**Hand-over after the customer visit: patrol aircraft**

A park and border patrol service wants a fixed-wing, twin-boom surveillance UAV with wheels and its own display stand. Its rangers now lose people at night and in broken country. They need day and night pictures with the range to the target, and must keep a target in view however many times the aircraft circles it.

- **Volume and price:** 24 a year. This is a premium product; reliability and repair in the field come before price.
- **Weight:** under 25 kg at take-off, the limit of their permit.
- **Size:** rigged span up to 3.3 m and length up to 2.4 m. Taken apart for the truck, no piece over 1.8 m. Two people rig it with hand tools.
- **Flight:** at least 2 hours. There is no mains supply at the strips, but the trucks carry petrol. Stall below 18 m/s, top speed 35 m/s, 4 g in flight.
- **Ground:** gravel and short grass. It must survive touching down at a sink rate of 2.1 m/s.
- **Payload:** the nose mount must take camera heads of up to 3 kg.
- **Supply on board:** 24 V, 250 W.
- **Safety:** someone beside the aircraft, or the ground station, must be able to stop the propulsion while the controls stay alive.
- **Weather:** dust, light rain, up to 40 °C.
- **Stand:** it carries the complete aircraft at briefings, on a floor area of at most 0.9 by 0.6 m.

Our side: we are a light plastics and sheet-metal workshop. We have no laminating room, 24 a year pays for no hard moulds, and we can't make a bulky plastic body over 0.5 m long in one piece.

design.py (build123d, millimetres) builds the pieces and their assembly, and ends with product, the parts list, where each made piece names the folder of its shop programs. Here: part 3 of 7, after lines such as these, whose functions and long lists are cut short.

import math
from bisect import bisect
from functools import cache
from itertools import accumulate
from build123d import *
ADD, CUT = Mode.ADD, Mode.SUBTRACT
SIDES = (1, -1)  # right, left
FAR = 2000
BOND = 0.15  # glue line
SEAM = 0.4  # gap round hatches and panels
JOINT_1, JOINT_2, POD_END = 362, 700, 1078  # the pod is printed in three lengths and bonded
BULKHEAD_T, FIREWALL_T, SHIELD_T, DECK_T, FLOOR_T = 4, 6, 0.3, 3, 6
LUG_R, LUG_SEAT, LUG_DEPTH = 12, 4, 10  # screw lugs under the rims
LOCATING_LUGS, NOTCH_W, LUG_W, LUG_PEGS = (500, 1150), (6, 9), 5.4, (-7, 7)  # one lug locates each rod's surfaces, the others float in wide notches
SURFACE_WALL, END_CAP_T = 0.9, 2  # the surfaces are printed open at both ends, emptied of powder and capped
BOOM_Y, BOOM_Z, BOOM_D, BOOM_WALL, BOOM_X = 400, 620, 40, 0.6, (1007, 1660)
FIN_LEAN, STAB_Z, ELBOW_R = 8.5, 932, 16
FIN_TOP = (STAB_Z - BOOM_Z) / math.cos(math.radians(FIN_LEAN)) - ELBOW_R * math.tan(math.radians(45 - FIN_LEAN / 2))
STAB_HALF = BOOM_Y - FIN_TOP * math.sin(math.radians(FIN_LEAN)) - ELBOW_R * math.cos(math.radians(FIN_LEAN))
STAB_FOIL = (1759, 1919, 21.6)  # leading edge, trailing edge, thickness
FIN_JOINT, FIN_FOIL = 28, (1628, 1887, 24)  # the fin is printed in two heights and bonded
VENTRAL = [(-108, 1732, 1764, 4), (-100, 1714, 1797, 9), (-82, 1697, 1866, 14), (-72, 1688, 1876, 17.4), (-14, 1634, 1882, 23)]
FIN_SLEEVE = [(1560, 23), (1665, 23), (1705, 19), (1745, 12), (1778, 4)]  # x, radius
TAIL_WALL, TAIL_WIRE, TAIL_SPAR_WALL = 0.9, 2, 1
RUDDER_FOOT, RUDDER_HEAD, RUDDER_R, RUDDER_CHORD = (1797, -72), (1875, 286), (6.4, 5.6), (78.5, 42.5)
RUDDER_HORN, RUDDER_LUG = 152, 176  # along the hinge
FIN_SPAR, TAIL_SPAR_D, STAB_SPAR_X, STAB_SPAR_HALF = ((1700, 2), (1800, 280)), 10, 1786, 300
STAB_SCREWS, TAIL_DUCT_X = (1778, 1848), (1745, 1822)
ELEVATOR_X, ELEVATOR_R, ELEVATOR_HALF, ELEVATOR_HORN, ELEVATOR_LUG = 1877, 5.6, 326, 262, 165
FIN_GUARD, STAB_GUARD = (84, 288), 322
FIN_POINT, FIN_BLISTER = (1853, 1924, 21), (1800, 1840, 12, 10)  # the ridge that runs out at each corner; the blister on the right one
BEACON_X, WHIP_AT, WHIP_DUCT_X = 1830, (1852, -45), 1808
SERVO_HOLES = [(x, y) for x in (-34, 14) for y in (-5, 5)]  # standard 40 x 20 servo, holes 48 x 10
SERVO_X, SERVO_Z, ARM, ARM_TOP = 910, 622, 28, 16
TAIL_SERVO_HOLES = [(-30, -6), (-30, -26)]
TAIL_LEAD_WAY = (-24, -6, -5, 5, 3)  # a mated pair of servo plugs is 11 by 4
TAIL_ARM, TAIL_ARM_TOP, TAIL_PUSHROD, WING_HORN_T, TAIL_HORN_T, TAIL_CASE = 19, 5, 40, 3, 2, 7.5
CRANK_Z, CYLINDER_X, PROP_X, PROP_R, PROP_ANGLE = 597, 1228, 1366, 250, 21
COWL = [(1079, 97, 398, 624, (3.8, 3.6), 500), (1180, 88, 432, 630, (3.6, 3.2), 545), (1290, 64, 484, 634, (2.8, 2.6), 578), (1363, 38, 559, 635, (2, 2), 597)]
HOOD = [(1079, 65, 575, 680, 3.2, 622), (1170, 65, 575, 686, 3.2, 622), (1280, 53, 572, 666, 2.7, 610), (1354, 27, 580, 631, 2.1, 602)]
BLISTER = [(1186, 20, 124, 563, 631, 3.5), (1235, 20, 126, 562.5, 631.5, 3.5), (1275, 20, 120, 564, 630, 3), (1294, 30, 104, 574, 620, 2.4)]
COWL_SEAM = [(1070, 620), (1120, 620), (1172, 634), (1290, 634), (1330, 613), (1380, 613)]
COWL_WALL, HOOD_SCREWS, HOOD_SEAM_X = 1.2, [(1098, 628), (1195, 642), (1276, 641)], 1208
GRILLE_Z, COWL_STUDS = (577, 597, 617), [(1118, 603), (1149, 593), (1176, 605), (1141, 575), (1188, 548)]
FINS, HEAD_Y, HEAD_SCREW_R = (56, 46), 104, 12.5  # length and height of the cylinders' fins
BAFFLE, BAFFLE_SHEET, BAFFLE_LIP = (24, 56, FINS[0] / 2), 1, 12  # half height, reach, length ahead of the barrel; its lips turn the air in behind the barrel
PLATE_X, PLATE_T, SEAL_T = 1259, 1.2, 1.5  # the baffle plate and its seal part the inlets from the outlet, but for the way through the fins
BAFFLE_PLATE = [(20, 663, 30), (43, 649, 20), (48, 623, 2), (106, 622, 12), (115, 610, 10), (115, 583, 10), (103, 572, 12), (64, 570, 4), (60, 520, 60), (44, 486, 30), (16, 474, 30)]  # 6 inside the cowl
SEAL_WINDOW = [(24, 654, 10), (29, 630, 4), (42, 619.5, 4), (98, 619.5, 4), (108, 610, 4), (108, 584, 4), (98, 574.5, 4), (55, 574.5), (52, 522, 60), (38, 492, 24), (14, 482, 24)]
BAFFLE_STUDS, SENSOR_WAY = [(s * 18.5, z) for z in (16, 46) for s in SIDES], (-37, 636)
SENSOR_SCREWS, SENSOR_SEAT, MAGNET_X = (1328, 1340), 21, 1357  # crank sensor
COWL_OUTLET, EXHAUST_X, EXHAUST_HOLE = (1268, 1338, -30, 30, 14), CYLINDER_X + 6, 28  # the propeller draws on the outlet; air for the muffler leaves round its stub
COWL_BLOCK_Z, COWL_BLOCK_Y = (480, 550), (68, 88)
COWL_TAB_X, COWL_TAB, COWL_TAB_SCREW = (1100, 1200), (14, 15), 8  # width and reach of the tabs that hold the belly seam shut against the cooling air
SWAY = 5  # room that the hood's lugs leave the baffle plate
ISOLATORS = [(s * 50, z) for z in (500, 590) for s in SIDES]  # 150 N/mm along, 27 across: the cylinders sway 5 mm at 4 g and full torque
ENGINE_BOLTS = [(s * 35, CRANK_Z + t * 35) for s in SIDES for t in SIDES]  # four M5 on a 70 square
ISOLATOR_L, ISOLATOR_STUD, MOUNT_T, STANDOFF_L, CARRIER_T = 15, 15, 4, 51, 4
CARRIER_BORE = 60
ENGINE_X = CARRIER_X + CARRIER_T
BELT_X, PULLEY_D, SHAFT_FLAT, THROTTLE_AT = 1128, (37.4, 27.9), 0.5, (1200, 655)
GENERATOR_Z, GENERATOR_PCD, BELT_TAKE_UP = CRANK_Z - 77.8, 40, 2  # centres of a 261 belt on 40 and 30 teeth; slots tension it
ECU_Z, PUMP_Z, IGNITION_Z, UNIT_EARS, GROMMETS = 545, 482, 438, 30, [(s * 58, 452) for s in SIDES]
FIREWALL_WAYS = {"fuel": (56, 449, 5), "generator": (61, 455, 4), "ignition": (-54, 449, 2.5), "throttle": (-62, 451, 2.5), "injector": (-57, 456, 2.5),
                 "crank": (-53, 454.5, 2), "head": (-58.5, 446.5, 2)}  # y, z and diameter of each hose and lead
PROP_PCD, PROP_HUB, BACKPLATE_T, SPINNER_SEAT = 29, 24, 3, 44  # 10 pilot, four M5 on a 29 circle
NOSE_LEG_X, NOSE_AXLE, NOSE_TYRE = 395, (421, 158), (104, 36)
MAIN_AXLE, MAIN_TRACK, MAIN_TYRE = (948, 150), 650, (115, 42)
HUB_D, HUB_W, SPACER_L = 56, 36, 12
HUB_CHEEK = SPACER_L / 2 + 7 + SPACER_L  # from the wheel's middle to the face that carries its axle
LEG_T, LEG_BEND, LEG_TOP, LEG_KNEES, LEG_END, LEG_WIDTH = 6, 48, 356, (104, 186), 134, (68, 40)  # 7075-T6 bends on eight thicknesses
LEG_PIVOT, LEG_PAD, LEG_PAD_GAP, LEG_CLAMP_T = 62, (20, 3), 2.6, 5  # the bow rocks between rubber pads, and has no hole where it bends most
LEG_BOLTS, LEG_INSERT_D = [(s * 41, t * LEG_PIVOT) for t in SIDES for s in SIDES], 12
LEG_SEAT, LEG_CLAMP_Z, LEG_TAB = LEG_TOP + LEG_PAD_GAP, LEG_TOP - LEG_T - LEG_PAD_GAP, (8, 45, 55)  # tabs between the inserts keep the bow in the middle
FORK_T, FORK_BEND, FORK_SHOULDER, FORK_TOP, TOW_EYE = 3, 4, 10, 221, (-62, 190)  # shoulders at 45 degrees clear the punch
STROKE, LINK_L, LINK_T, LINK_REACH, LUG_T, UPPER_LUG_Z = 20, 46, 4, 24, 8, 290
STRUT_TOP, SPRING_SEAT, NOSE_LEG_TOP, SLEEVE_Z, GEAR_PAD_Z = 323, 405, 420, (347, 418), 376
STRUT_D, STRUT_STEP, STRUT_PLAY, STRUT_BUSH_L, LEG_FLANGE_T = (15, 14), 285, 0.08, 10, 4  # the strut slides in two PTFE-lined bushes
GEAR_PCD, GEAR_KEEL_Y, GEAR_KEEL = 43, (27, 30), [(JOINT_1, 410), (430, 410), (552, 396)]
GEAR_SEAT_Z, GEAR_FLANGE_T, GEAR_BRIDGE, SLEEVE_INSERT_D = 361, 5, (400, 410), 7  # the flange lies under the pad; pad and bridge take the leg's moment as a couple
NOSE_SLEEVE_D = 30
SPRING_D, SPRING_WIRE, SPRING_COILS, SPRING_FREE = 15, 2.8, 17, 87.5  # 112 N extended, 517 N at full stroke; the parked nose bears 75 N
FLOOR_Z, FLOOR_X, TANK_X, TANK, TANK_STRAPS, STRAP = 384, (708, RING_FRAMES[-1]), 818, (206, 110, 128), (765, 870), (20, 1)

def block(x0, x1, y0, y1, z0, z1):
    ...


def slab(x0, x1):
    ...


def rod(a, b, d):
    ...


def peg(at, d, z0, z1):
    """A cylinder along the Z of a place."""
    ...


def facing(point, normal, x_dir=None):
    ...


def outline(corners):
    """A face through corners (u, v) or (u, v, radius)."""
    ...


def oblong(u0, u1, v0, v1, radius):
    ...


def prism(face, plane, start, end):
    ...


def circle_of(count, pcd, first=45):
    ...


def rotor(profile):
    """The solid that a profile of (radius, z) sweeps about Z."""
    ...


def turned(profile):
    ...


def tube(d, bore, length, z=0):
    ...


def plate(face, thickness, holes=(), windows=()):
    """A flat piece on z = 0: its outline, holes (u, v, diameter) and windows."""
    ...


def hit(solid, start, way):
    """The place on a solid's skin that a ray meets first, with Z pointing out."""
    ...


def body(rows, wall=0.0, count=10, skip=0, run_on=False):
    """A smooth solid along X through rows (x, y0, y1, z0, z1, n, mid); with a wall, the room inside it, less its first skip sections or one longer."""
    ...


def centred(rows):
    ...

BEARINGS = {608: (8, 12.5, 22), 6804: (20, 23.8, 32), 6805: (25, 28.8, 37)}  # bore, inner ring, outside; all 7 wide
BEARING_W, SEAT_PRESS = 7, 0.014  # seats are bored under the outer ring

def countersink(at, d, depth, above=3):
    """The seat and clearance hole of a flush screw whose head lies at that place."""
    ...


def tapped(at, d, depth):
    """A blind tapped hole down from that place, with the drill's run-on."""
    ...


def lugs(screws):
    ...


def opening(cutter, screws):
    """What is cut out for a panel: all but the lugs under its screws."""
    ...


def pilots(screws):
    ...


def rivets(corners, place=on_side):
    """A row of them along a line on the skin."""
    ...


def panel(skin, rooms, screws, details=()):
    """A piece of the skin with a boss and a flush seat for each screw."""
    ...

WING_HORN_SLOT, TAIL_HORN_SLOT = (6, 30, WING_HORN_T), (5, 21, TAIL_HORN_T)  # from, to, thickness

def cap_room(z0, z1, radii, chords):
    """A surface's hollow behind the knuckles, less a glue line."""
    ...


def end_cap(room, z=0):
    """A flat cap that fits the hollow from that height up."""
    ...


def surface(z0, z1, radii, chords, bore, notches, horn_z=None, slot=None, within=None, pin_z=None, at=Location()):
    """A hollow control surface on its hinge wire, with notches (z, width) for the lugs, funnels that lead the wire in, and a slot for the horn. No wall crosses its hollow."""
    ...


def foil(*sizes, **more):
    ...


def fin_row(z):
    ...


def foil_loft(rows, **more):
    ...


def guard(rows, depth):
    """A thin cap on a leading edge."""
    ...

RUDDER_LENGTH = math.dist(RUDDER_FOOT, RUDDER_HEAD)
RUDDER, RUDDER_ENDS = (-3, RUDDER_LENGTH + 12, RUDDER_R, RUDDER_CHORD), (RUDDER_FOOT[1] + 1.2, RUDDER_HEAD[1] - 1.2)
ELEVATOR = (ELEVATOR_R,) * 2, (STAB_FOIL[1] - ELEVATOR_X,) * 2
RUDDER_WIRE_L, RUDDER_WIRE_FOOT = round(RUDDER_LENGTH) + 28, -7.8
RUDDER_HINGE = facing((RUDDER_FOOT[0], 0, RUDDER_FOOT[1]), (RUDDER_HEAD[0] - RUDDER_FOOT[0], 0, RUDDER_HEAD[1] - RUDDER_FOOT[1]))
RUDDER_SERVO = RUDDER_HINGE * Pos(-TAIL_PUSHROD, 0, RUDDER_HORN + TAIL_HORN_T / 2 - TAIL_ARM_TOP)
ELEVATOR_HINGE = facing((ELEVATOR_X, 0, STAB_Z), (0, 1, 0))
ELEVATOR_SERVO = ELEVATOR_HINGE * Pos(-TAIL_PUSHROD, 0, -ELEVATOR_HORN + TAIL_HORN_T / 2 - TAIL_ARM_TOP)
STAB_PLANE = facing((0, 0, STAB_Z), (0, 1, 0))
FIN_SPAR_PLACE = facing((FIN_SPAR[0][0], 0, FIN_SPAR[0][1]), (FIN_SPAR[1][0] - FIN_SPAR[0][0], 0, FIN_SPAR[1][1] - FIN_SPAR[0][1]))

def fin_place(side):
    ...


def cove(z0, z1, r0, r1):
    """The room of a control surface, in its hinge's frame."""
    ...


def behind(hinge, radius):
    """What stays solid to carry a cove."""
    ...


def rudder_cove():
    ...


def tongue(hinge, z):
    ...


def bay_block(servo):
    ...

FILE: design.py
def bay_cuts(servo, side):
    """The pocket of a tail servo, which opens to one side. Its lead's mated plugs and service loop go through the floor into the hollow skin."""
    across = lambda x0, x1, y, z0, z1: servo * block(x0, x1, side * y, side * 20, z0, z1)
    return [across(-26.2, 9.3, -TAIL_CASE, -32.2, 10), across(-35, -26, -1, -32.2, 0), across(-35, 9.3, TAIL_CASE, -32.2, 10), servo * prism(oblong(*TAIL_LEAD_WAY), Plane.XY, -36, -30),
            *[servo * rod((x, 0, z), (x, -side * 6.5, z), 1.7) for x, z in TAIL_SERVO_HOLES]]


def bay_cover(skin, servo, side):
    """Its post bears on the servo's lugs, so that two screws hold both."""
    through = lambda d, y: [servo * rod((x, side * y, z), (x, side * 20, z), d) for x, z in TAIL_SERVO_HOLES]
    with BuildPart() as cover:
        add(skin & (servo * block(-34.7, 9, side * TAIL_CASE, side * 20, -31.9, 9.7)))
        add(servo * block(-34.7, -26.3, side, side * TAIL_CASE, -31.9, -0.3))
        add(through(2.5, 0) + through(4.6, TAIL_CASE), mode=CUT)
        add(servo * block(-11, 12, -30, 30, TAIL_ARM_TOP - 3.3, TAIL_ARM_TOP + 0.8), mode=CUT)
    return cover.part


@cache
def make_fin_root():
    rows, length = [*VENTRAL, fin_row(FIN_JOINT)], math.dist(*FIN_SPAR)
    sleeve = lambda less: facing((0, 0, 0), (1, 0, 0)) * rotor([(0, FIN_SLEEVE[0][0]), (FIN_SLEEVE[0][1] - less, FIN_SLEEVE[0][0]),
                                                               *[(r - less, x, 150) for x, r in FIN_SLEEVE[1:-1]], (FIN_SLEEVE[-1][1] - less, FIN_SLEEVE[-1][0]), (0, FIN_SLEEVE[-1][0])])
    solid = [peg(FIN_SPAR_PLACE, TAIL_SPAR_D + 3, -2, length), rod((0, 0, 0), (BOOM_X[1] + 2, 0, 0), BOOM_D + 4)]
    with BuildPart() as root:
        add(foil_loft(rows))
        add(sleeve(0))
        add(prism(outline([(RUDDER_FOOT[0] - 6, 0), (1830, -9, 90), (1888, -5, 4), (1888, 5, 4), (1830, 9, 90)]), Plane.XY, RUDDER_FOOT[1] - 2.6, RUDDER_FOOT[1] - 0.2))  # fence
        add((foil_loft(rows[2:], inset=TAIL_WALL, upto=0.78) & block(0, 2 * FAR, -50, 50, rows[2][0] + 1, FIN_JOINT - 1.5)).cut(*solid, behind(RUDDER_HINGE, RUDDER_R[0])), mode=CUT)
        add((sleeve(1.4) & slab(BOOM_X[1] + 2.5, FIN_SLEEVE[3][0])).cut(*solid), mode=CUT)
        add([rod((0, 0, 0), (BOOM_X[1], 0, 0), BOOM_D + 0.3), peg(FIN_SPAR_PLACE, TAIL_SPAR_D + 0.2, 0, length), rudder_cove()], mode=CUT)
        add([rod((BOOM_X[1] - 1, 0, 0), (BOOM_X[1] + 4, 0, 0), 32), peg(Pos(TAIL_DUCT_X[0], 0), 12, FIN_JOINT - 4, FIN_JOINT + 1), peg(RUDDER_HINGE, TAIL_WIRE + 0.2, -8, 5)], mode=CUT)
    return root.part


@cache
def fin_skin():
    return foil_loft([fin_row(FIN_JOINT), fin_row(FIN_TOP)])


@cache
def make_fin():
    length = math.dist(*FIN_SPAR)
    solid = [peg(FIN_SPAR_PLACE, TAIL_SPAR_D + 3, 0, length + 3), bay_block(RUDDER_SERVO), *[peg(Pos(x, 0), 8, FIN_TOP - 14, FIN_TOP) for x in STAB_SCREWS]]
    with BuildPart() as fin:
        add(fin_skin())
        add(foil_loft([fin_row(FIN_JOINT + 1.5), fin_row(FIN_TOP - 1.5)], inset=TAIL_WALL, upto=0.78).cut(*solid, behind(RUDDER_HINGE, RUDDER_R[0])), mode=CUT)
        add([rudder_cove(), peg(FIN_SPAR_PLACE, TAIL_SPAR_D + 0.2, 0, length + 0.5)], mode=CUT)
        add(tongue(RUDDER_HINGE, RUDDER_LUG))
        for cut in bay_cuts(RUDDER_SERVO, -1):
            add(cut, mode=CUT)
        add([peg(RUDDER_HINGE, TAIL_WIRE + 0.2, 0, RUDDER_LENGTH + 30), *[peg(Pos(x, 0), 2.3, FIN_TOP - 13, FIN_TOP + 1) for x in STAB_SCREWS]], mode=CUT)
        add([peg(Pos(x, 0), d, z - 4, z + 4) for x, d, z in zip(TAIL_DUCT_X, (12, 10), (FIN_JOINT, FIN_TOP))], mode=CUT)
        add([peg(Pos(x, 0), 6, z - 4, z + 4) for x, z in ((1680, FIN_JOINT),)], mode=CUT)  # powder way
        add(rod((TAIL_DUCT_X[1], 0, 284), (TAIL_DUCT_X[1], -15, 284), 4), mode=CUT)  # way of the lamp's lead; filled and painted over on the right fin
    return fin.part

@cache
def make_rudder():
    return surface(*RUDDER, TAIL_WIRE + 0.25, [(RUDDER_LUG, NOTCH_W[0])], RUDDER_HORN, TAIL_HORN_SLOT, rudder_zone(*RUDDER_ENDS))


def rudder_zone(z0, z1):
    """Between two heights of the fin, in the hinge's frame."""
    return RUDDER_HINGE.inverse() * block(0, 2 * FAR, -50, 50, z0, z1)


@cache
def make_rudder_foot_cap():
    return end_cap(Pos(-RUDDER_FOOT[0], 0) * RUDDER_HINGE * cap_room(*RUDDER), RUDDER_ENDS[0])


@cache
def make_rudder_head_cap():
    return end_cap(Pos(-RUDDER_HEAD[0], 0) * RUDDER_HINGE * cap_room(*RUDDER), RUDDER_ENDS[1] - END_CAP_T)


@cache
def make_rudder_wire():
    """The stabilizer shuts it in; its end stands out of the fin, to be drawn with pliers."""
    return tube(TAIL_WIRE, 0, RUDDER_WIRE_L)


@cache
def make_fin_spar():
    return tube(TAIL_SPAR_D, TAIL_SPAR_D - 2 * TAIL_SPAR_WALL, round(math.dist(*FIN_SPAR)))


@cache
def make_fin_guard():
    return guard([fin_row(z) for z in FIN_GUARD], 30)


@cache
def make_fin_servo_cover():
    return bay_cover(fin_skin(), RUDDER_SERVO, -1)


def make_lamp_fairing():
    x, y = TAIL_DUCT_X[1] + 4, -12
    with BuildPart() as piece:
        with BuildSketch(Plane.XY.offset(266)):
            with Locations((x, y)):
                Ellipse(36, 21)
        extrude(amount=2.5)
        with BuildSketch(Plane.XY.offset(268)):
            with Locations((x, y)):
                Ellipse(20, 13)
        extrude(amount=FIN_TOP + 2 - 268)
        add([foil_loft([fin_row(260), fin_row(FIN_TOP + 6)], inset=-BOND), block(0, 2 * FAR, -5, 50, 200, 400)], mode=CUT)
        add([rod((TAIL_DUCT_X[1], 0, 284), (TAIL_DUCT_X[1], -18, 284), 4), peg(Pos(TAIL_DUCT_X[1], -17), 7, 280, 320)], mode=CUT)
    return piece.part


def make_tail_lamp():
    with BuildPart() as lamp:
        add(facing((0, 0, 7), (1, 0, 0)) * rotor([(0, -20), (8, -20, 7.5), (8, 20, 7.5), (0, 20)]) & block(-30, 30, -20, 20, 0, 20))
    return lamp.part


@cache
def stab_skin():
    return STAB_PLANE * foil_loft([(z, *STAB_FOIL) for z in (-STAB_HALF, STAB_HALF)])


def stab_screw_places(side):
    return [fin_place(side) * Pos(x, 0, FIN_TOP + 7) for x in STAB_SCREWS]


def fin_point(side):
    x0, x1, high = FIN_POINT
    plan = outline([(x0, -4), (x1, -0.6), (x1, 0.6), (x0, 4)])
    ridge = outline([(x0, 0.5), (STAB_FOIL[1] + 0.3, 0.5), (x1, high), (x0, high - 3)])
    return fin_place(side) * Pos(0, 0, FIN_TOP) * (prism(plan, Plane.XY, 0, 30) & prism(ridge, Plane.XZ, -10, 10))


def fin_blister():
    x0, x1, out, up = FIN_BLISTER
    return fin_place(1) * facing((0, out, FIN_TOP + up), (1, 0, 0)) * rotor([(0, x0), (8, x0, 7.5), (8, x1, 7.5), (0, x1)])


def stab_half(side):
    """Half of the stabilizer with the elbow that bends down onto its fin."""
    end, half = side * STAB_HALF, block(0, 2 * FAR, 0, side * FAR, 0, FAR)
    bend = Axis((0, end, STAB_Z - ELBOW_R), (-side, 0, 0))
    elbow = lambda face: Solid.revolve(STAB_PLANE * Pos(0, 0, end) * face, 90 - FIN_LEAN, bend)
    along = lambda x, d, y0, y1: rod((x, side * y0, STAB_Z), (x, side * y1, STAB_Z), d)
    upright = lambda x, y, d, z0=-20: rod((x, y, STAB_Z + z0), (x, y, STAB_Z + 20), d)
    wire_end = (RUDDER_HINGE * Pos(0, 0, RUDDER_WIRE_FOOT + RUDDER_WIRE_L)).position
    duct = oblong(STAB_SCREWS[0] + 6, STAB_SCREWS[1] - 6, -7.5, 7.5, 4)
    solid = [along(STAB_SPAR_X, TAIL_SPAR_D + 3, 0, STAB_SPAR_HALF + 3), upright(BEACON_X, 0, 16), *[bay_block(ELEVATOR_SERVO), upright(*WHIP_AT, 12)] * (side < 0)]
    with BuildPart() as stab:
        add(stab_skin() & half)
        add(elbow(Face(foil(0, *STAB_FOIL))))
        add([fin_point(side), *[fin_blister()] * (side > 0)])
        add([upright(BEACON_X, 0, 15, 5) & half & block(0, 2 * FAR, -FAR, FAR, 0, STAB_Z + 11), *[rod((*WHIP_AT, STAB_Z), (*WHIP_AT, STAB_Z + 9.5), 11)] * (side < 0)])
        add((STAB_PLANE * foil_loft([(side * z, *STAB_FOIL) for z in (1.5, STAB_HALF - 2)], inset=TAIL_WALL, upto=0.78)).cut(*solid, behind(ELEVATOR_HINGE, ELEVATOR_R)), mode=CUT)
        add([elbow(duct), STAB_PLANE * prism(duct, Plane.XY, side * (STAB_HALF - 8), end)], mode=CUT)
        add([ELEVATOR_HINGE * cove(-ELEVATOR_HALF - 1, ELEVATOR_HALF + 1, ELEVATOR_R, ELEVATOR_R), along(STAB_SPAR_X, TAIL_SPAR_D + 0.2, -1, STAB_SPAR_HALF + 0.5)], mode=CUT)
        add(tongue(ELEVATOR_HINGE, side * ELEVATOR_LUG))
        for cut in bay_cuts(ELEVATOR_SERVO, 1) * (side < 0):
            add(cut, mode=CUT)
        add([along(ELEVATOR_X, TAIL_WIRE + 0.2, 0, 380), along(BEACON_X, 6, -1, 12), *[upright(*WHIP_AT, 5.2, -3), rod((*WHIP_AT, STAB_Z - 2), (WHIP_AT[0] - 9, WHIP_AT[1], STAB_Z - 2), 4)] * (side < 0)], mode=CUT)
        add([upright(BEACON_X, 0, 6.2, -1), along(WHIP_DUCT_X, 8, -1, 4), peg(fin_place(side) * Pos(*wire_end), 4.5, -6, 0.5)], mode=CUT)
        add([at * rotor([(0, -8), (1.7, -8), (1.7, 0), (3.1, 0), (3.1, 30), (0, 30)]) for at in stab_screw_places(side)], mode=CUT)
    return stab.part


def make_right_stabilizer():
    return stab_half(1)


def make_left_stabilizer():
    return stab_half(-1)


def make_stabilizer_spar():
    return tube(TAIL_SPAR_D, TAIL_SPAR_D - 2 * TAIL_SPAR_WALL, 2 * STAB_SPAR_HALF)


@cache
def make_stabilizer_guard():
    return guard([(z, *STAB_FOIL) for z in (0, STAB_GUARD)], 40)


def make_stabilizer_servo_cover():
    return bay_cover(stab_skin(), ELEVATOR_SERVO, 1)


def elevator(z0, z1, **horn):
    return surface(z0, z1, *ELEVATOR, TAIL_WIRE + 0.25, [(math.copysign(ELEVATOR_LUG, z0 + z1), NOTCH_W[z1 > 0])], **horn)


def make_right_elevator():
    return elevator(0, ELEVATOR_HALF)


def make_left_elevator():
    return elevator(-ELEVATOR_HALF, 0, horn_z=-ELEVATOR_HORN, slot=TAIL_HORN_SLOT)


@cache
def make_elevator_cap():
    return end_cap(cap_room(0, END_CAP_T, *ELEVATOR))


def make_elevator_wire():
    return tube(TAIL_WIRE, 0, 2 * (ELEVATOR_HALF + 16))


def make_beacon():
    return turned([(0, -6), (3, -6), (3, 0), (7, 0), (7, 4), (5, 7), (5, 12), (7.5, 14), (7.5, 25, 6), (0, 25)])


def make_tail_whip():
    return turned([(0, -7), (2.5, -7), (2.5, 0), (5.5, 0), (5.5, 22), (3, 26), (2.4, 56), (1.4, 58), (0, 58)])


# ================================================================ Engine, cowl and propeller
CRANK = facing((0, 0, CRANK_Z), (1, 0, 0))  # Z along the crankshaft
GENERATOR = facing((0, 0, GENERATOR_Z), (1, 0, 0))
THROTTLE_SERVO = facing((ENGINE_X, 0, THROTTLE_AT[1]), (1, 0, 0))
INTAKE_Z, EXHAUST_Z = CRANK_Z + 34, CRANK_Z - 32
MUFFLER_SHIELD, SHIELD_SHEET = (57, 48, 54), 0.5  # half width, height and length
MUFFLER_Z, MUFFLER_FEET = EXHAUST_Z - 31, 36
SHIELD_PLACE = Pos(CYLINDER_X, 0, EXHAUST_Z - 56 - SHIELD_SHEET)
SHIELD_BOSSES = [*[facing((CYLINDER_X, s * MUFFLER_SHIELD[0], MUFFLER_Z), (0, s, 0)) for s in SIDES],
                 *[facing((CYLINDER_X - MUFFLER_SHIELD[2] / 2 - 1, s * MUFFLER_FEET, MUFFLER_Z), (-1, 0, 0)) for s in SIDES]]  # each flange of the shield has a screw of its own
PLATE_BOSSES = [facing((PLATE_X, s * MUFFLER_FEET, MUFFLER_Z), (1, 0, 0)) for s in SIDES]
GENERATOR_SCREWS = circle_of(4, GENERATOR_PCD, 0)  # a key reaches them beside the pulley
HEADS = [facing((CYLINDER_X, s * HEAD_Y, CRANK_Z), (0, s, 0)) for s in SIDES]
HEAD_SCREWS, HEAD_PROBE = [(0, s * HEAD_SCREW_R) for s in SIDES], (HEAD_SCREW_R, 0)
SENSOR_PLACE = facing((0, -SENSOR_SEAT, CRANK_Z), (0, -1, 0))
MAGNET_PLACE = facing((19.7, 0, MAGNET_X), (1, 0, 0))  # in the rim of the propeller flange
INTAKE_SCREWS, EXHAUST_SCREWS = [(THROTTLE_AT[0], s * 17) for s in SIDES], [(CYLINDER_X, s * 30) for s in SIDES]


def blister(side):
    return [(x, *sorted((side * y0, side * y1)), *rest) for x, y0, y1, *rest in BLISTER]


@cache
def cowl_skin():
    return body(centred(COWL), count=8) + body(centred(HOOD), count=8) + [body(blister(s), count=8) for s in SIDES]


@cache
def cowl_rooms():
    return [body(centred(COWL), COWL_WALL, count=8), body(centred(HOOD), COWL_WALL, count=8) & slab(0, HOOD[-1][0] - 2),
            *[body(blister(s), COWL_WALL, count=8) & slab(0, BLISTER[-1][0] - COWL_WALL) for s in SIDES]]


@cache
def on_cowl(x, z, side=1):
    return hit(cowl_skin(), (x, side * FAR, z), (0, -side, 0))


def hood_screw_places(side):
    return [on_cowl(*p, side) for p in HOOD_SCREWS]


def cowl_screw_places(side):
    return [facing((POD_END + 10, side * (COWL_BLOCK_Y[1] + 6), z), (0, side, 0)) for z in COWL_BLOCK_Z]


def cowl_tab_places():
    """On the belly seam; Y points to the left half."""
    return [hit(cowl_skin(), (x, 0, 0), (0, 0, 1)) for x in COWL_TAB_X]


def seam_screw_places():
    return [at * Pos(0, COWL_TAB_SCREW) for at in cowl_tab_places()]


def hood_prism(by=0.0):
    return prism(outline([*[(x, z + by) for x, z in COWL_SEAM], (COWL_SEAM[-1][0], 800), (COWL_SEAM[0][0], 800)]), Plane.XZ, -200, 200)


def make_cowl_hood():
    seam = block(HOOD_SEAM_X - 0.4, HOOD_SEAM_X + 0.4, -80, 80, 640, 700) - body(centred(HOOD), 0.35, count=8)
    return panel((cowl_skin() & hood_prism(SEAM)) - seam, cowl_rooms(), hood_screw_places(1) + hood_screw_places(-1))


@cache
def cowl_half():
    screws, feet, swept = hood_screw_places(1), cowl_screw_places(1), slab(PLATE_X - SWAY, PLATE_X + PLATE_T + SWAY)
    solid, mouth = [*[lug - swept for lug in lugs(screws)], *[peg(at, 12, -6, 5) for at in feet]], BLISTER[0][0]
    grille = [block(mouth - 2, mouth + 4, 0, 130, z - 1, z + 1) for z in GRILLE_Z]
    with BuildPart() as cowl:
        add(cowl_skin() & block(0, FAR, SEAM / 2, FAR, 0, FAR))
        add(rivets([(1166, 570), (1166, 490)], on_cowl))
        add([on_cowl(*p) * prism(oblong(-5.5, 5.5, -3, 3, 2.9), Plane.XY, -0.8, 1.2) for p in COWL_STUDS])  # heads of the panel's fasteners, printed with it
        for room, kept in zip(cowl_rooms(), ([], [], grille)):
            add(room.cut(*solid, *kept), mode=CUT)
        add(opening(hood_prism(), screws), mode=CUT)
        add([prism(oblong(*COWL_OUTLET), Plane.XY, 400, 560), peg(Pos(EXHAUST_X, 0), EXHAUST_HOLE, 400, 500), peg(Pos(POD_END + 8, 48), 5, 380, 420)], mode=CUT)
        add([*pilots(screws), *[countersink(at, 3, 7, 5) for at in feet]], mode=CUT)
    return cowl.part


def make_right_cowl():
    """Its tabs reach over the belly seam, each with a lead-in for the left half's boss."""
    (wide, reach), root = COWL_TAB, -COWL_WALL / 2
    tab = outline([(-reach, root), (-SEAM / 2, root), (-SEAM / 2, -LUG_SEAT), (reach - 1, -LUG_SEAT), (reach, -LUG_SEAT - 1), (reach, -LUG_DEPTH), (LUG_DEPTH - reach, -LUG_DEPTH)])
    with BuildPart() as cowl:
        add(cowl_half())
        add([at * prism(tab, Plane.YZ, -wide / 2, wide / 2) for at in cowl_tab_places()])
        add(pilots(seam_screw_places()), mode=CUT)
    return cowl.part


def make_left_cowl():
    screws = seam_screw_places()
    with BuildPart() as cowl:
        add(cowl_half().mirror(Plane.XZ))
        add([peg(at, 10, -LUG_SEAT, -COWL_WALL / 2) for at in screws])
        add([countersink(at, 3, LUG_SEAT + 1) for at in screws], mode=CUT)
    return cowl.part


@cache
def make_cowl_block():
    """Stands on the firewall at x = 0; Y points outboard."""
    y0, y1 = COWL_BLOCK_Y
    with BuildPart() as piece:
        extrude(Plane.XY.offset(-6) * oblong(0, 17, y0, y1, 1.5), 12)
        add([rod((-1, y0 + 6, 0), (11, y0 + 6, 0), 2.3), rod((10 - SHIELD_T, y1 - 11, 0), (10 - SHIELD_T, y1 + 1, 0), 2.4)], mode=CUT)
    return piece.part


@cache
def make_isolator():
    return turned([(0, -ISOLATOR_STUD), (2.5, -ISOLATOR_STUD), (2.5, 0), (10, 0), (10, 2), (8.5, ISOLATOR_L / 2), (10, ISOLATOR_L - 2), (10, ISOLATOR_L), (2.5, ISOLATOR_L), (2.5, 7), (0, 7)])


def make_engine_mount():
    """Its shoulders are cut back, so that it sways clear of the hood's front lugs"""
    face = symmetric([(44, 642, 10), (48, 608, 8), (62, 600, 10), (62, 488, 12)])
    return plate(face, MOUNT_T, [(*p, 5.5) for p in ISOLATORS + ENGINE_BOLTS], [oblong(-24, 24, 570, 628, 10), oblong(-40, 40, 506, 548, 12)])


STANDOFF = [(2.75, 0), (5.5, 0), (6, 0.5), (6, STANDOFF_L - 0.5), (5.5, STANDOFF_L), (2.75, STANDOFF_L)]


@cache
def make_engine_standoff():
    return turned(STANDOFF)


def make_engine_carrier():
    """Lies on the engine's back; carries the throttle servo above, and the generator below on a tongue that widens to the engine's bolts."""
    z = THROTTLE_AT[1]
    face = outline([(-22, 490, 20), (22, 490, 20), (44, 548, 20), (44, 640, 6), (22, 672, 6), (-42, 672, 6), (-44, 548, 20)])
    holes = [(0, CRANK_Z, CARRIER_BORE), (0, GENERATOR_Z, 14), *[(*p, 5.5) for p in ENGINE_BOLTS], *[(y, z + dz, 3) for y, dz in SERVO_HOLES]]
    slots = [Pos(y, GENERATOR_Z + dz) * oblong(-2.25, 2.25, -2.25 - BELT_TAKE_UP, 2.25 + BELT_TAKE_UP, 2.2) for y, dz in GENERATOR_SCREWS]
    return plate(face, CARRIER_T, holes, [oblong(-30.2, 10.2, z - 10.2, z + 10.2, 1), *slots])


def make_engine():
    """Two-stroke flat twin: crankcase, finned cylinders, plug caps. It is started by swinging the propeller."""
    barrel = rotor([(0, 20 - HEAD_Y), (18, 20 - HEAD_Y), (18, 0), (6, 0), (6, 13), (4, 15), (0, 15)])
    fins = [prism(oblong(-FINS[0] / 2, FINS[0] / 2, -FINS[1] / 2, FINS[1] / 2, 10), Plane.XY, z - 2, z) for z in range(-2, -57, -6)]
    with BuildPart() as engine:
        add(CRANK * rotor([(0, ENGINE_X), (31, ENGINE_X), (31, 1268, 6), (22, 1280, 6), (18, PROP_X - 16), (0, PROP_X - 16)]))
        extrude(Plane.YZ.offset(ENGINE_X) * oblong(-43, 43, CRANK_Z - 43, CRANK_Z + 43, 8), 10)
        add([at * part for at in HEADS for part in (barrel, *fins)])
        add(SENSOR_PLACE * block(SENSOR_SCREWS[0] - 5, SENSOR_SCREWS[1] + 5, -6, 6, -8, 0))
        add([*[peg(at * Pos(*p), 3, -7, 1) for at in HEADS for p in HEAD_SCREWS], peg(HEADS[1] * Pos(*HEAD_PROBE), 4, -8, 1)], mode=CUT)
        add([peg(SENSOR_PLACE * Pos(x, 0), 3, -7, 1) for x in SENSOR_SCREWS], mode=CUT)
        add([block(THROTTLE_AT[0] - 20, THROTTLE_AT[0] + 20, -24, 24, CRANK_Z, INTAKE_Z), block(CYLINDER_X - 16, CYLINDER_X + 16, -44, 44, EXHAUST_Z, CRANK_Z)])
        add([peg(CRANK, 16.1, ENGINE_X - 1, PROP_X), *[rod((ENGINE_X - 1, *p), (ENGINE_X + 12, *p), 5) for p in ENGINE_BOLTS]], mode=CUT)
        add([*[peg(Pos(*p), 4, INTAKE_Z - 10, INTAKE_Z + 1) for p in INTAKE_SCREWS], *[peg(Pos(*p), 5, EXHAUST_Z - 1, EXHAUST_Z + 12) for p in EXHAUST_SCREWS]], mode=CUT)
    return engine.part


def baffle_holes():
    return [(0, 0, 14), (*HEAD_PROBE, 4.5), *[(*p, 3.4) for p in HEAD_SCREWS]]


def channel(half, high, sheet):
    """A U of sheet, open upward, whose underside lies on v = 0."""
    line = lambda t: [(-half - t, high), (-half - t, sheet - t, 1 + t), (half + t, sheet - t, 1 + t), (half + t, high)]
    return outline(line(sheet) + line(0)[::-1])


@cache
def make_baffle():
    """Bright sheet round a cylinder, screwed to its head and by both lips to the baffle plate"""
    (half, reach, ahead), t, back = BAFFLE, BAFFLE_SHEET, PLATE_X - CYLINDER_X
    lip = lambda s: outline([(back - t - 1, s * half), (back - t, s * half, 0.99), (back - t, s * (half - BAFFLE_LIP)), (back, s * (half - BAFFLE_LIP)), (back, s * (half + t), 0.99 + t), (back - t - 1, s * (half + t))])
    with BuildPart() as baffle:
        add(prism(channel(half, reach, t), Plane.YZ, -ahead, back - t - 1))
        add([prism(lip(s), Plane.XY, 2 * t + 2, reach) for s in SIDES])
        add([*[peg(Pos(x, y), d, -1, 2) for x, y, d in baffle_holes()], *[rod((back - t - 0.5, *p), (back + 1, *p), 3) for p in BAFFLE_STUDS]], mode=CUT)
    return baffle.part


def stud_spots():
    """The baffles' studs, in (y, z)."""
    return [(s * (HEAD_Y + BAFFLE_SHEET - reach), CRANK_Z + up) for s in SIDES for up, reach in BAFFLE_STUDS]


def symmetric(right):
    return outline(right + [(-u, *rest) for u, *rest in reversed(right)])


def make_baffle_plate():
    """Lies in (y, z), and sways with the engine"""
    half, reach = BAFFLE[0] - BAFFLE_LIP, BAFFLE[1]
    exits = [oblong(*sorted((s * (HEAD_Y - 3), s * (HEAD_Y - reach + 2))), CRANK_Z - half, CRANK_Z + half, 3) for s in SIDES]
    holes = [(0, CRANK_Z, 63), (*SENSOR_WAY, 8), *[(*p, 3.4) for p in stud_spots()], *[(s * MUFFLER_FEET, MUFFLER_Z, 4.5) for s in SIDES]]
    return plate(symmetric(BAFFLE_PLATE), PLATE_T, holes, exits)


def make_baffle_seal():
    """Silicone sheet on the plate's back; its rim lies against the cowl all round, and it grips the crank sensor's lead"""
    x = PLATE_X + PLATE_T + SEAL_T / 2
    rooms = [Plane.YZ.offset(x).to_local_coords((room & slab(x, FAR)).faces().sort_by(Axis.X)[0]) for room in cowl_rooms()]
    with BuildSketch() as inside:
        add([room if room.normal_at().Z > 0 else -room for room in rooms])
    return plate(inside.face(), SEAL_T, [(*SENSOR_WAY, 2)], [symmetric(SEAL_WINDOW)])


def make_head_probe():
    return turned([(0, -7), (2, -7), (2, 0), (3.5, 0), (3.5, 4), (1.5, 5), (1.5, 7), (0, 7)])


def make_crank_sensor():
    """Hall switch; its head stands 1 mm off the flange's magnet."""
    with BuildPart() as sensor:
        extrude(oblong(SENSOR_SCREWS[0] - 5, SENSOR_SCREWS[1] + 8, -6, 6, 2), 4)
        add(block(SENSOR_SCREWS[1] + 4.5, MAGNET_X + 4, -4, 4, 3, 7))
        add([peg(Pos(x, 0), 3.4, -1, 5) for x in SENSOR_SCREWS], mode=CUT)
    return sensor.part


def make_trigger_magnet():
    return tube(6, 0, 3)


def shaft_flat(d):
    """For a pulley's set screw."""
    return block(d / 2 - SHAFT_FLAT, d, -d, d, BELT_X - 12, BELT_X - 2)


def make_crankshaft():
    """With its propeller flange: 10 pilot, four M5 on a 29 circle."""
    end = PROP_X + BACKPLATE_T + PROP_HUB
    with BuildPart() as crank:
        revolve(Plane.XZ * outline([(0, BELT_X - 11), (5, BELT_X - 11), (5, BELT_X + 14), (10, BELT_X + 14), (10, ENGINE_X - 0.1), (8, ENGINE_X - 0.1), (8, PROP_X - 15.9),
                                    (23, PROP_X - 15.9), (23, PROP_X), (5, PROP_X), (5, end), (2, end), (2, end - 14), (0, end - 14)]), Axis.Z)
        add([shaft_flat(10), peg(MAGNET_PLACE, 6.1, 0, 5), *[peg(Pos(*p), 5, PROP_X - 13, PROP_X + 1) for p in circle_of(4, PROP_PCD)]], mode=CUT)
    return crank.part


def make_muffler():
    with BuildPart() as muffler:
        add(facing((CYLINDER_X, 0, MUFFLER_Z), (0, 1, 0)) * rotor([(0, -54), (23, -54, 6), (23, 54, 6), (0, 54)]))
        add(block(CYLINDER_X - 15, CYLINDER_X + 15, -43, 43, EXHAUST_Z - 14, EXHAUST_Z))
        add([peg(at, 10, -14, 0) for at in SHIELD_BOSSES + PLATE_BOSSES])
        add([peg(at, 4, -8, 1) for at in SHIELD_BOSSES + PLATE_BOSSES], mode=CUT)
        add([peg(Pos(EXHAUST_X, 0), 16, 446, MUFFLER_Z), *[peg(Pos(*p), 12, EXHAUST_Z - 56, EXHAUST_Z - 40) for p in EXHAUST_SCREWS]])
        add([peg(Pos(EXHAUST_X, 0), 13, 445, 498), *[peg(Pos(*p), 5.5, 400, 600) for p in EXHAUST_SCREWS]], mode=CUT)
    return muffler.part


def make_muffler_shield():
    """Keeps the muffler's glow off the cowl and, by its front flange, off the generator and belt"""
    half, high, long = MUFFLER_SHIELD
    front = channel(long / 2 + 1, high, SHIELD_SHEET) & oblong(-FAR, 1 - long / 2, -1, FAR, 0.1)
    with BuildPart() as shield:
        extrude(Plane.YZ * channel(half, high, SHIELD_SHEET), long / 2, both=True)
        extrude(Plane.XZ * front.face(), half - 3, both=True)
        add([prism(muffler_pipe_slot(), Plane.XY, -1, 2), *[peg(Pos(x, y), d, -1, 2) for x, y, d in muffler_shield_holes()]], mode=CUT)
        add([peg(SHIELD_PLACE.inverse() * at, 4.5, -1, 2) for at in SHIELD_BOSSES], mode=CUT)
    return shield.part


def muffler_pipe_slot():
    return oblong(-5, 60, -11, 11, 10)


def muffler_shield_holes():
    return [(x - CYLINDER_X, y, 5.5) for x, y in EXHAUST_SCREWS]


def make_throttle_body():
    x, z = THROTTLE_AT
    with BuildPart() as piece:
        extrude(Plane.XY.offset(INTAKE_Z) * oblong(x - 14, x + 14, -22, 22, 6), 4)
        add([peg(Pos(x, 0), 24, INTAKE_Z, z + 14), rod((x - 18, 0, z), (x + 16, 0, z), 11), rod((x + 8, 0, INTAKE_Z + 10), (x + 36, 0, INTAKE_Z + 14), 11)])
        add([peg(Pos(x, 0), 18, INTAKE_Z - 1, z + 20), rod((x - 19, 0, z), (x + 14, 0, z), 5.1), *[peg(Pos(*p), 4.5, 600, 700) for p in INTAKE_SCREWS]], mode=CUT)
    return piece.part


def make_throttle_shaft():
    """With its butterfly and the coupling that takes the servo's spline."""
    x, z = THROTTLE_AT
    with BuildPart() as shaft:
        add([rod((x - 20, 0, z), (x + 13.9, 0, z), 5), rod((ENGINE_X + 11.5, 0, z), (x - 18.1, 0, z), 11), peg(Pos(x, 0), 17.4, z - 0.5, z + 0.5)])
        add(rod((ENGINE_X, 0, z), (ENGINE_X + ARM_TOP + 0.5, 0, z), 6), mode=CUT)
    return shaft.part


def make_servo_spline():
    return tube(6, 0, ARM_TOP - 7.1, 7.1)


def make_generator():
    with BuildPart() as generator:
        revolve(Plane.XZ * outline([(3.05, ENGINE_X), (25, ENGINE_X), (25, ENGINE_X + 44, 3), (0, ENGINE_X + 44), (0, ENGINE_X + 36), (3.05, ENGINE_X + 36)]), Axis.Z)
        add([peg(Pos(*p), 4, ENGINE_X - 1, ENGINE_X + 9) for p in GENERATOR_SCREWS], mode=CUT)
    return generator.part


def make_generator_shaft():
    with BuildPart() as shaft:
        add(peg(Pos(), 6, BELT_X - 11, ENGINE_X + 35.9))
        add(shaft_flat(6), mode=CUT)
    return shaft.part


def pulley(d, bore):
    hub, rim = bore / 2 + 5, d / 2 + 2.5
    with BuildPart() as piece:
        revolve(Plane.XZ * outline([(bore / 2, -10), (hub, -10), (hub, -2), (rim, -2), (rim, -0.5), (d / 2, -0.5), (d / 2, 9.5), (rim, 9.5), (rim, 11), (8, 11), (8, 14), (bore / 2, 14)]), Axis.Z)
        add(rod((0, 0, -6), (20, 0, -6), 4), mode=CUT)
    return piece.part


def make_crank_pulley():
    return pulley(PULLEY_D[0], 10)


def make_generator_pulley():
    return pulley(PULLEY_D[1], 6)


def make_belt():
    apart, (r0, r1) = CRANK_Z - GENERATOR_Z, (d / 2 for d in PULLEY_D)
    sine = (r0 - r1) / apart
    cosine = math.sqrt(1 - sine ** 2)
    with BuildPart() as belt:
        with BuildSketch():
            for by, mode in ((1.8, ADD), (0, CUT)):
                top, foot = ([(s * (r + by) * cosine, v - (r + by) * sine) for s in SIDES] for r, v in ((r0, 0), (r1, -apart)))
                add(Face(Wire([Edge.make_three_point_arc(top[0], (0, r0 + by), top[1]), Edge.make_line(top[1], foot[1]),
                               Edge.make_three_point_arc(foot[1], (0, -apart - r1 - by), foot[0]), Edge.make_line(foot[0], top[0])])), mode=mode)
        extrude(amount=9, dir=(0, 0, 1))
    return belt.part


BLADE = [(18, 24, 14, 36), (45, 30, 10, 38), (80, 42, 7, 31), (130, 46, 5.2, 20.5), (180, 39, 3.8, 15), (225, 26, 2.4, 12), (PROP_R, 10, 1.2, 11)]  # radius, chord, thickness, angle


def make_propeller():
    """Three blades, 20 x 12 inch; it pushes toward -Z when it turns right-handed about Z."""
    sections = []
    for r, chord, thick, angle in BLADE:
        aft = Vector(0, -math.cos(math.radians(angle)), math.sin(math.radians(angle)))
        sections.append(facing((r, -18 * (r / PROP_R) ** 4, PROP_HUB / 2), (1, 0, 0), aft) * foil(0, -0.45 * chord, 0.55 * chord, thick))
    blade = Solid.make_loft(sections)
    with BuildPart() as propeller:
        Cylinder(24, PROP_HUB, align=(Align.CENTER, Align.CENTER, Align.MIN))
        add([Rot(0, 0, 120 * k) * blade for k in range(3)])
        add([peg(Pos(), 10.05, -1, 30), *[peg(Pos(*p), 5.5, -1, 30) for p in circle_of(4, PROP_PCD)]], mode=CUT)
    return propeller.part


def bolted_disc(d):
    return plate(Face(Wire.make_circle(d / 2)), BACKPLATE_T, [(0, 0, 10.2), *[(*p, 5.5) for p in circle_of(4, PROP_PCD)]])


def make_spinner_plate():
    return bolted_disc(72)


def make_propeller_washer():
    return bolted_disc(44)


def make_spinner():
    with BuildPart() as spinner:
        revolve(Plane.XZ * outline([(36, 0), (32, 32, 36), (9, 52, 8), (3.7, 52), (3.7, SPINNER_SEAT), (2.2, SPINNER_SEAT), (2.2, PROP_HUB + 3.1), (5.5, PROP_HUB + 3.1), (5.5, 49.5),
                                    (9.3, 49.8), (30.6, 31.2, 34.5), (34.5, 0)]), Axis.Z)
        add([Rot(0, 0, 120 * k) * prism(oblong(-19, 16, -10, PROP_HUB + 1, 6), Plane.YZ, 15, 45) for k in range(3)], mode=CUT)
    return spinner.part


def eared_unit(width, high):
    """A sealed unit that two M3 bolts hold to the firewall."""
    with BuildPart() as unit:
        extrude(oblong(6 - UNIT_EARS, UNIT_EARS - 6, -width / 2, width / 2, 4), high)
        extrude(oblong(-UNIT_EARS - 5, UNIT_EARS + 5, -6, 6, 4), 2)
        add([peg(Pos(s * UNIT_EARS, 0), 3.4, -1, 3) for s in SIDES], mode=CUT)
    return unit.part


def make_engine_controller():
    return eared_unit(60, 20)


def make_fuel_pump():
    with BuildPart() as pump:
        add(eared_unit(44, 8))
        add([rod((-22, -11, 17), (22, -11, 17), 22), rod((-18, 12, 16), (18, 12, 16), 19)])
    return pump.part


def make_ignition():
    return eared_unit(34, 20)


def firewall_grommet(side):
    """Solid, and pierced to the size of each hose or lead, which goes in through a slit."""
    (y0, z0), wall = GROMMETS[SIDES.index(side)], FIREWALL_T + SHIELD_T
    with BuildPart() as grommet:
        revolve(Plane.XZ * outline([(0, -1.5), (12.5, -1.5), (12.5, 0), (11, 0), (11, wall), (12.5, wall), (12.5, wall + 1.5), (0, wall + 1.5)]), Axis.Z)
        add([peg(Pos(y - y0, z - z0), d, -2, wall + 2) for y, z, d in FIREWALL_WAYS.values() if y * side > 0], mode=CUT)
    return grommet.part


def make_grommet():
    return firewall_grommet(1)


def make_harness_grommet():
    return firewall_grommet(-1)


# ================================================================ Landing gear; turned pieces are lists of (radius, z)
def both_ends(half):
    return [*half, *[(r, -z, *rest) for r, z, *rest in reversed(half)]]


BEARING_STEP = SPACER_L / 2
HUB_SEAT = (BEARINGS[608][2] - SEAT_PRESS) / 2
HUB_BEAD = [(0, 3), (1.5, 1.5)]  # it keys the tyre against side loads
HUB = both_ends([(9.5, BEARING_STEP), (HUB_SEAT, BEARING_STEP), (HUB_SEAT, BEARING_STEP + BEARING_W - 0.4), (11.4, BEARING_STEP + BEARING_W), (25.5, BEARING_STEP + BEARING_W),
                 (26, HUB_W / 2), (HUB_D / 2 - 0.6, HUB_W / 2), (HUB_D / 2, HUB_W / 2 - 0.6), *[(HUB_D / 2 + r, z) for r, z in HUB_BEAD]])
HUB_POCKET, HUB_HOLES = (51, 27, 1.5), circle_of(6, 39, 0)  # outside, inside, half the web
AXLE_SPACER = [(4.1, 0), (6, 0), (6, SPACER_L), (4.1, SPACER_L)]
AXLE_COLLAR = [(4.1, 0), (6, 0), (6, 3), (4.1, 3)]
STRUT_FOOT = FORK_TOP + 10
STRUT_R = [(d - STRUT_PLAY) / 2 for d in STRUT_D]
STRUT = [(4, FORK_TOP), (9.5, FORK_TOP), (9.98, FORK_TOP + 0.5), (9.98, STRUT_FOOT), (STRUT_R[0], STRUT_FOOT), (STRUT_R[0], STRUT_STEP - 1), (STRUT_R[1], STRUT_STEP),
         (STRUT_R[1], STRUT_TOP - 0.5), (6.6, STRUT_TOP), (2.5, STRUT_TOP), (2.5, STRUT_TOP - 12), (2.1, STRUT_TOP - 12), (2.1, STRUT_TOP - 16), (0, STRUT_TOP - 17.3),
         (0, FORK_TOP + 22), (3.4, FORK_TOP + 20), (3.4, FORK_TOP + 15), (4, FORK_TOP + 15)]

NOSE_LEG_FOOT, NOSE_LEG_FLANGE, NOSE_LEG_COLLAR = STRUT_FOOT + STROKE, UPPER_LUG_Z + LUG_T, SLEEVE_Z[0] - 2
STRUT_BUSH_TOP, NOSE_LEG_BORES = (NOSE_LEG_FOOT + STRUT_BUSH_L + 0.5, STRUT_TOP - 1), (17, 16.5, 16, 15.5)  # lower seat, relief, upper seat, the spring's room
NOSE_LEG_STEPS = (NOSE_LEG_FOOT + 0.4, STRUT_BUSH_TOP[0], STRUT_BUSH_TOP[1] - STRUT_BUSH_L, STRUT_BUSH_TOP[1], SPRING_SEAT)
NOSE_LEG = [(8.9, NOSE_LEG_FOOT), (9.7, NOSE_LEG_FOOT), (9.98, NOSE_LEG_FOOT + 0.3), (9.98, NOSE_LEG_FLANGE), (19.2, NOSE_LEG_FLANGE), (19.2, NOSE_LEG_FLANGE + LEG_FLANGE_T),
            (11.8, NOSE_LEG_FLANGE + LEG_FLANGE_T), (11.8, NOSE_LEG_COLLAR), (9.92, NOSE_LEG_COLLAR), (9.92, NOSE_LEG_TOP - 0.5), (9.5, NOSE_LEG_TOP), (2.75, NOSE_LEG_TOP), (2.75, SPRING_SEAT),
            *[(d / 2, z) for d, *ends in zip(NOSE_LEG_BORES, NOSE_LEG_STEPS, NOSE_LEG_STEPS[1:]) for z in ends][::-1]]
ARM_SCREWS = [(s * 7.3, 0) for s in SIDES]
NOSE_SLEEVE = [(12.5, SLEEVE_Z[0]), (NOSE_SLEEVE_D / 2 - 0.5, SLEEVE_Z[0]), (NOSE_SLEEVE_D / 2, SLEEVE_Z[0] + 0.5), (NOSE_SLEEVE_D / 2, GEAR_SEAT_Z - GEAR_FLANGE_T),
               (26, GEAR_SEAT_Z - GEAR_FLANGE_T), (26, GEAR_SEAT_Z), (NOSE_SLEEVE_D / 2, GEAR_SEAT_Z), (NOSE_SLEEVE_D / 2, SLEEVE_Z[1] - 0.8), (NOSE_SLEEVE_D / 2 - 0.8, SLEEVE_Z[1]),
               (12.5, SLEEVE_Z[1]), (12, SLEEVE_Z[1] - 0.5), (12, SLEEVE_Z[0] + 0.5)]
SLEEVE_INSERT_L, SLEEVE_TAP = GEAR_BRIDGE[1] - GEAR_SEAT_Z, 12
SLEEVE_INSERT = [(2, 0), (SLEEVE_INSERT_D / 2 - 0.3, 0), (SLEEVE_INSERT_D / 2, 0.3), (SLEEVE_INSERT_D / 2, SLEEVE_INSERT_L), (5.5, SLEEVE_INSERT_L), (5.5, SLEEVE_INSERT_L + 2),
                 (0, SLEEVE_INSERT_L + 2), (0, SLEEVE_TAP + 4), (1.65, SLEEVE_TAP + 3), (1.65, SLEEVE_TAP), (2, SLEEVE_TAP)]
BUSH = [(10.4, 1.9), (14, 1.9), (14, 0), (12.03, 0), (12.03, -11.4), (11.5, -12), (10.4, -12), (10, -11.6), (10, 1.5)]
LUG_TAIL, LUG_CHEEK = 15.5, LINK_T + 0.1
PIVOT_Z = (FORK_TOP + LUG_T / 2, UPPER_LUG_Z + LUG_T / 2)
KNEE = (NOSE_LEG_X - LINK_REACH - math.sqrt(LINK_L ** 2 - ((PIVOT_Z[1] - PIVOT_Z[0]) / 2) ** 2), sum(PIVOT_Z) / 2)
FORK_WEB, FORK_SETBACK = (-17, 25), FORK_BEND * math.tan(math.pi / 8)
FORK_KNEE = FORK_TOP - FORK_T - FORK_SHOULDER - FORK_SETBACK
LEG_FACE = MAIN_TRACK / 2 - HUB_CHEEK
LEG_SLOPE = math.atan2(LEG_TOP - LEG_KNEES[1], LEG_FACE - LEG_KNEES[0])
LEG_INSERT_L = FLOOR_Z + FLOOR_T - LEG_CLAMP_Z
LEG_INSERT = [(3, 0), (LEG_INSERT_D / 2 - 0.3, 0), (LEG_INSERT_D / 2, 0.3), (LEG_INSERT_D / 2, LEG_INSERT_L), (8.5, LEG_INSERT_L), (8.5, LEG_INSERT_L + 3), (2.5, LEG_INSERT_L + 3), (2.5, 17), (3, 17)]
LEG_CLIP_AT, LEG_CLIP_SCREWS = 106, (-11, 11)  # down the slope from the upper knee


@cache
def make_wheel_hub():
    with BuildPart() as hub:
        revolve(Plane.XZ * outline(HUB), Axis.Z)
        add([tube(*HUB_POCKET[:2], HUB_W, z) for z in (HUB_POCKET[2], -HUB_POCKET[2] - HUB_W)], mode=CUT)
        with Locations(*HUB_HOLES):
            Hole(3.5)
    return hub.part


def tyre(d, width):
    """Its bore is 3% under the hub."""
    r, w = d / 2, width / 2
    return turned(both_ends([*[(0.97 * HUB_D / 2 + dr, z) for dr, z in HUB_BEAD[::-1]], (0.97 * HUB_D / 2, HUB_W / 2 - 1), (HUB_D / 2 + 3, HUB_W / 2 - 1), (HUB_D / 2 + 9, w, 8), (r - 1.5, w, 11), (r - 0.4, 5.5), (r - 2, 5), (r - 2, 4), (r, 3.5)]))


@cache
def make_main_tyre():
    return tyre(*MAIN_TYRE)


def make_nose_tyre():
    return tyre(*NOSE_TYRE)


@cache
def make_axle_spacer():
    return turned(AXLE_SPACER)


@cache
def make_axle_collar():
    return turned(AXLE_COLLAR)


def leg_setbacks():
    """How far each bend of a main leg begins before its knee."""
    return [(LEG_BEND + LEG_T) * math.tan(a / 2) for a in (LEG_SLOPE, math.pi / 2 - LEG_SLOPE)]


def leg_slope_length():
    return math.hypot(LEG_TOP - LEG_KNEES[1], LEG_FACE - LEG_KNEES[0])


def leg_slope_place():
    """On the sloping face at the upper knee; Y runs down the leg."""
    return facing((0, LEG_KNEES[0], LEG_TOP), (0, math.sin(LEG_SLOPE), math.cos(LEG_SLOPE)))


def leg_tab(side):
    """Corners of a tab on the bow's front or rear edge; its roots run out at a slant."""
    (out, y0, y1), edge = LEG_TAB, LEG_WIDTH[0] / 2
    return [(side * x, y) for x, y in ((edge, y0 - out), (edge + out, y0), (edge + out, y1), (edge + 2, y1), (edge, y1 + 2))]


def make_main_gear():
    """Both legs are one spring bow, so that their bending stays out of the fuselage."""
    (y, z), outer, (top, foot) = LEG_KNEES, LEG_BEND + LEG_T, (w / 2 for w in LEG_WIDTH)
    profile = outline([(0, LEG_TOP), (y, LEG_TOP, outer), (LEG_FACE, z, outer), (LEG_FACE, LEG_END), (LEG_FACE - LEG_T, LEG_END),
                       (LEG_FACE - LEG_T, z - LEG_T * math.tan(math.pi / 4 - LEG_SLOPE / 2), LEG_BEND), (y - LEG_T * math.tan(LEG_SLOPE / 2), LEG_TOP - LEG_T, LEG_BEND), (0, LEG_TOP - LEG_T)])
    start, end = leg_setbacks()[0], leg_slope_length() - leg_setbacks()[1]
    with BuildPart() as gear:
        extrude(Plane.YZ * profile, top, both=True)
        add([leg_slope_place() * prism(outline([(s * top, start), (s * foot, end), (s * foot, 400), (s * 50, 400), (s * 50, start)]), Plane.XY, -100, 10) for s in SIDES], mode=CUT)
        add([prism(outline([(s * foot, LEG_END + 10), (s * (foot - 10), LEG_END), (s * foot, LEG_END)]), Plane.XZ, -400, -200) for s in SIDES], mode=CUT)
        add([rod((0, 200, MAIN_AXLE[1]), (0, 400, MAIN_AXLE[1]), 8.4), *[peg(leg_slope_place() * Pos(x, LEG_CLIP_AT), 4.5, -10, 1) for x in LEG_CLIP_SCREWS]], mode=CUT)
        extrude(Plane.XY.offset(LEG_TOP - LEG_T) * outline(leg_tab(1) + leg_tab(-1)[::-1]), LEG_T)
        mirror(about=Plane.XZ)
    return gear.part


@cache
def make_leg_insert():
    """The clamp is bolted to its end, so that no preload passes through nylon or wood"""
    return turned(LEG_INSERT)


@cache
def make_leg_pad():
    """At its free thickness; the clamp squeezes it by an eighth."""
    return plate(oblong(-LEG_WIDTH[0] / 2, LEG_WIDTH[0] / 2, -LEG_PAD[0] / 2, LEG_PAD[0] / 2, 2), LEG_PAD[1])


@cache
def make_leg_clamp():
    reach = LEG_BOLTS[0][0]
    return plate(oblong(-reach - 8, reach + 8, -LEG_PAD[0] / 2, LEG_PAD[0] / 2, 8), LEG_CLAMP_T, [(s * reach, 0, 6.6) for s in SIDES])


@cache
def make_leg_clip():
    """Eye for a tie-down cord."""
    with BuildPart() as clip:
        extrude(oblong(-18, 18, -5, 5, 3), 2)
        add(prism(oblong(-5, 5, 0, 6, 2), Plane.XZ, -5, 5))
        add([block(-2, 2, -6, 6, -1, 3), *[peg(Pos(x, 0), 4.5, -1, 3) for x in LEG_CLIP_SCREWS]], mode=CUT)
    return clip.part


def fork_cheek(side):
    """Corners (x, z) of a cheek from the front of its bend round to the back; the right one has the towing eye."""
    x, z = NOSE_AXLE[0] - NOSE_LEG_X, NOSE_AXLE[1]
    front = [(FORK_WEB[0], FORK_KNEE - 4), (-36, FORK_KNEE - 4), (-74, 194, 5), (-68, 180, 5), (-24, 184, 10)] if side > 0 else [(FORK_WEB[0], 198, 10)]
    return [(FORK_WEB[0], FORK_KNEE), *front, (x + 1, z - 18, 11), (x + 18, z - 2, 11), (FORK_WEB[1], 188, 20), (FORK_WEB[1], FORK_KNEE)]


def make_nose_fork():
    inner, outer, top = HUB_CHEEK, HUB_CHEEK + FORK_T, FORK_TOP

    def arch(t):
        y, z, shoulder = inner + t, top - FORK_T + t, FORK_SHOULDER + t * (2 - math.sqrt(2))
        half = [(y, FORK_KNEE - 1), (y, z - shoulder, FORK_BEND + t), (y - shoulder, z, FORK_BEND + t)]
        return half + [(-u, *rest) for u, *rest in reversed(half)]

    bridge = outline(arch(FORK_T) + arch(0)[::-1])
    x = NOSE_AXLE[0] - NOSE_LEG_X
    with BuildPart() as fork:
        add(prism(bridge, Plane.YZ, *FORK_WEB))
        add([prism(outline(fork_cheek(s)), Plane.XZ, -s * inner, -s * outer) for s in SIDES])
        add([rod((x, -40, NOSE_AXLE[1]), (x, 40, NOSE_AXLE[1]), 8.4), peg(Pos(), 8.4, top - 5, top + 1), peg(Pos(LUG_TAIL, 0), 4.5, top - 5, top + 1), rod((TOW_EYE[0], 0, TOW_EYE[1]), (TOW_EYE[0], 40, TOW_EYE[1]), 6)], mode=CUT)
    return fork.part


def make_nose_strut():
    return turned(STRUT)


def make_nose_leg():
    with BuildPart() as leg:
        revolve(Plane.XZ * outline(NOSE_LEG), Axis.Z)
        add([tapped(Pos(*p, NOSE_LEG_TOP), 3, 8) for p in ARM_SCREWS], mode=CUT)
        add(peg(Pos(LUG_TAIL, 0), 4.1, NOSE_LEG_FLANGE - 1, NOSE_LEG_FLANGE + LEG_FLANGE_T + 1), mode=CUT)  # its screw clocks the upper lug and carries the steering torque
    return leg.part


def make_nose_sleeve():
    with BuildPart() as sleeve:
        revolve(Plane.XZ * outline(NOSE_SLEEVE), Axis.Z)
        add([peg(Pos(*p), 4.5, SLEEVE_Z[0], GEAR_SEAT_Z + 1) for p in circle_of(4, GEAR_PCD)], mode=CUT)
    return sleeve.part


@cache
def make_sleeve_insert():
    """The sleeve's flange is bolted to its end, so that no preload passes through nylon"""
    return turned(SLEEVE_INSERT)


@cache
def make_leg_bush():
    return turned(BUSH)


def strut_bush(bore):
    """Wrapped bush with a 1 mm wall, 0.03 tight in its seat; its upper end lies on z = 0."""
    r = bore / 2 + 1.015
    return turned([(bore / 2, 0), (r - 0.3, 0), (r, -0.6), (r, -STRUT_BUSH_L), (bore / 2 + 0.3, -STRUT_BUSH_L), (bore / 2, 0.3 - STRUT_BUSH_L)])


def make_lower_strut_bush():
    return strut_bush(STRUT_D[0])


def make_upper_strut_bush():
    return strut_bush(STRUT_D[1])


def make_nose_spring():
    return tube(SPRING_D, SPRING_D - 2 * SPRING_WIRE, SPRING_SEAT - STRUT_TOP)
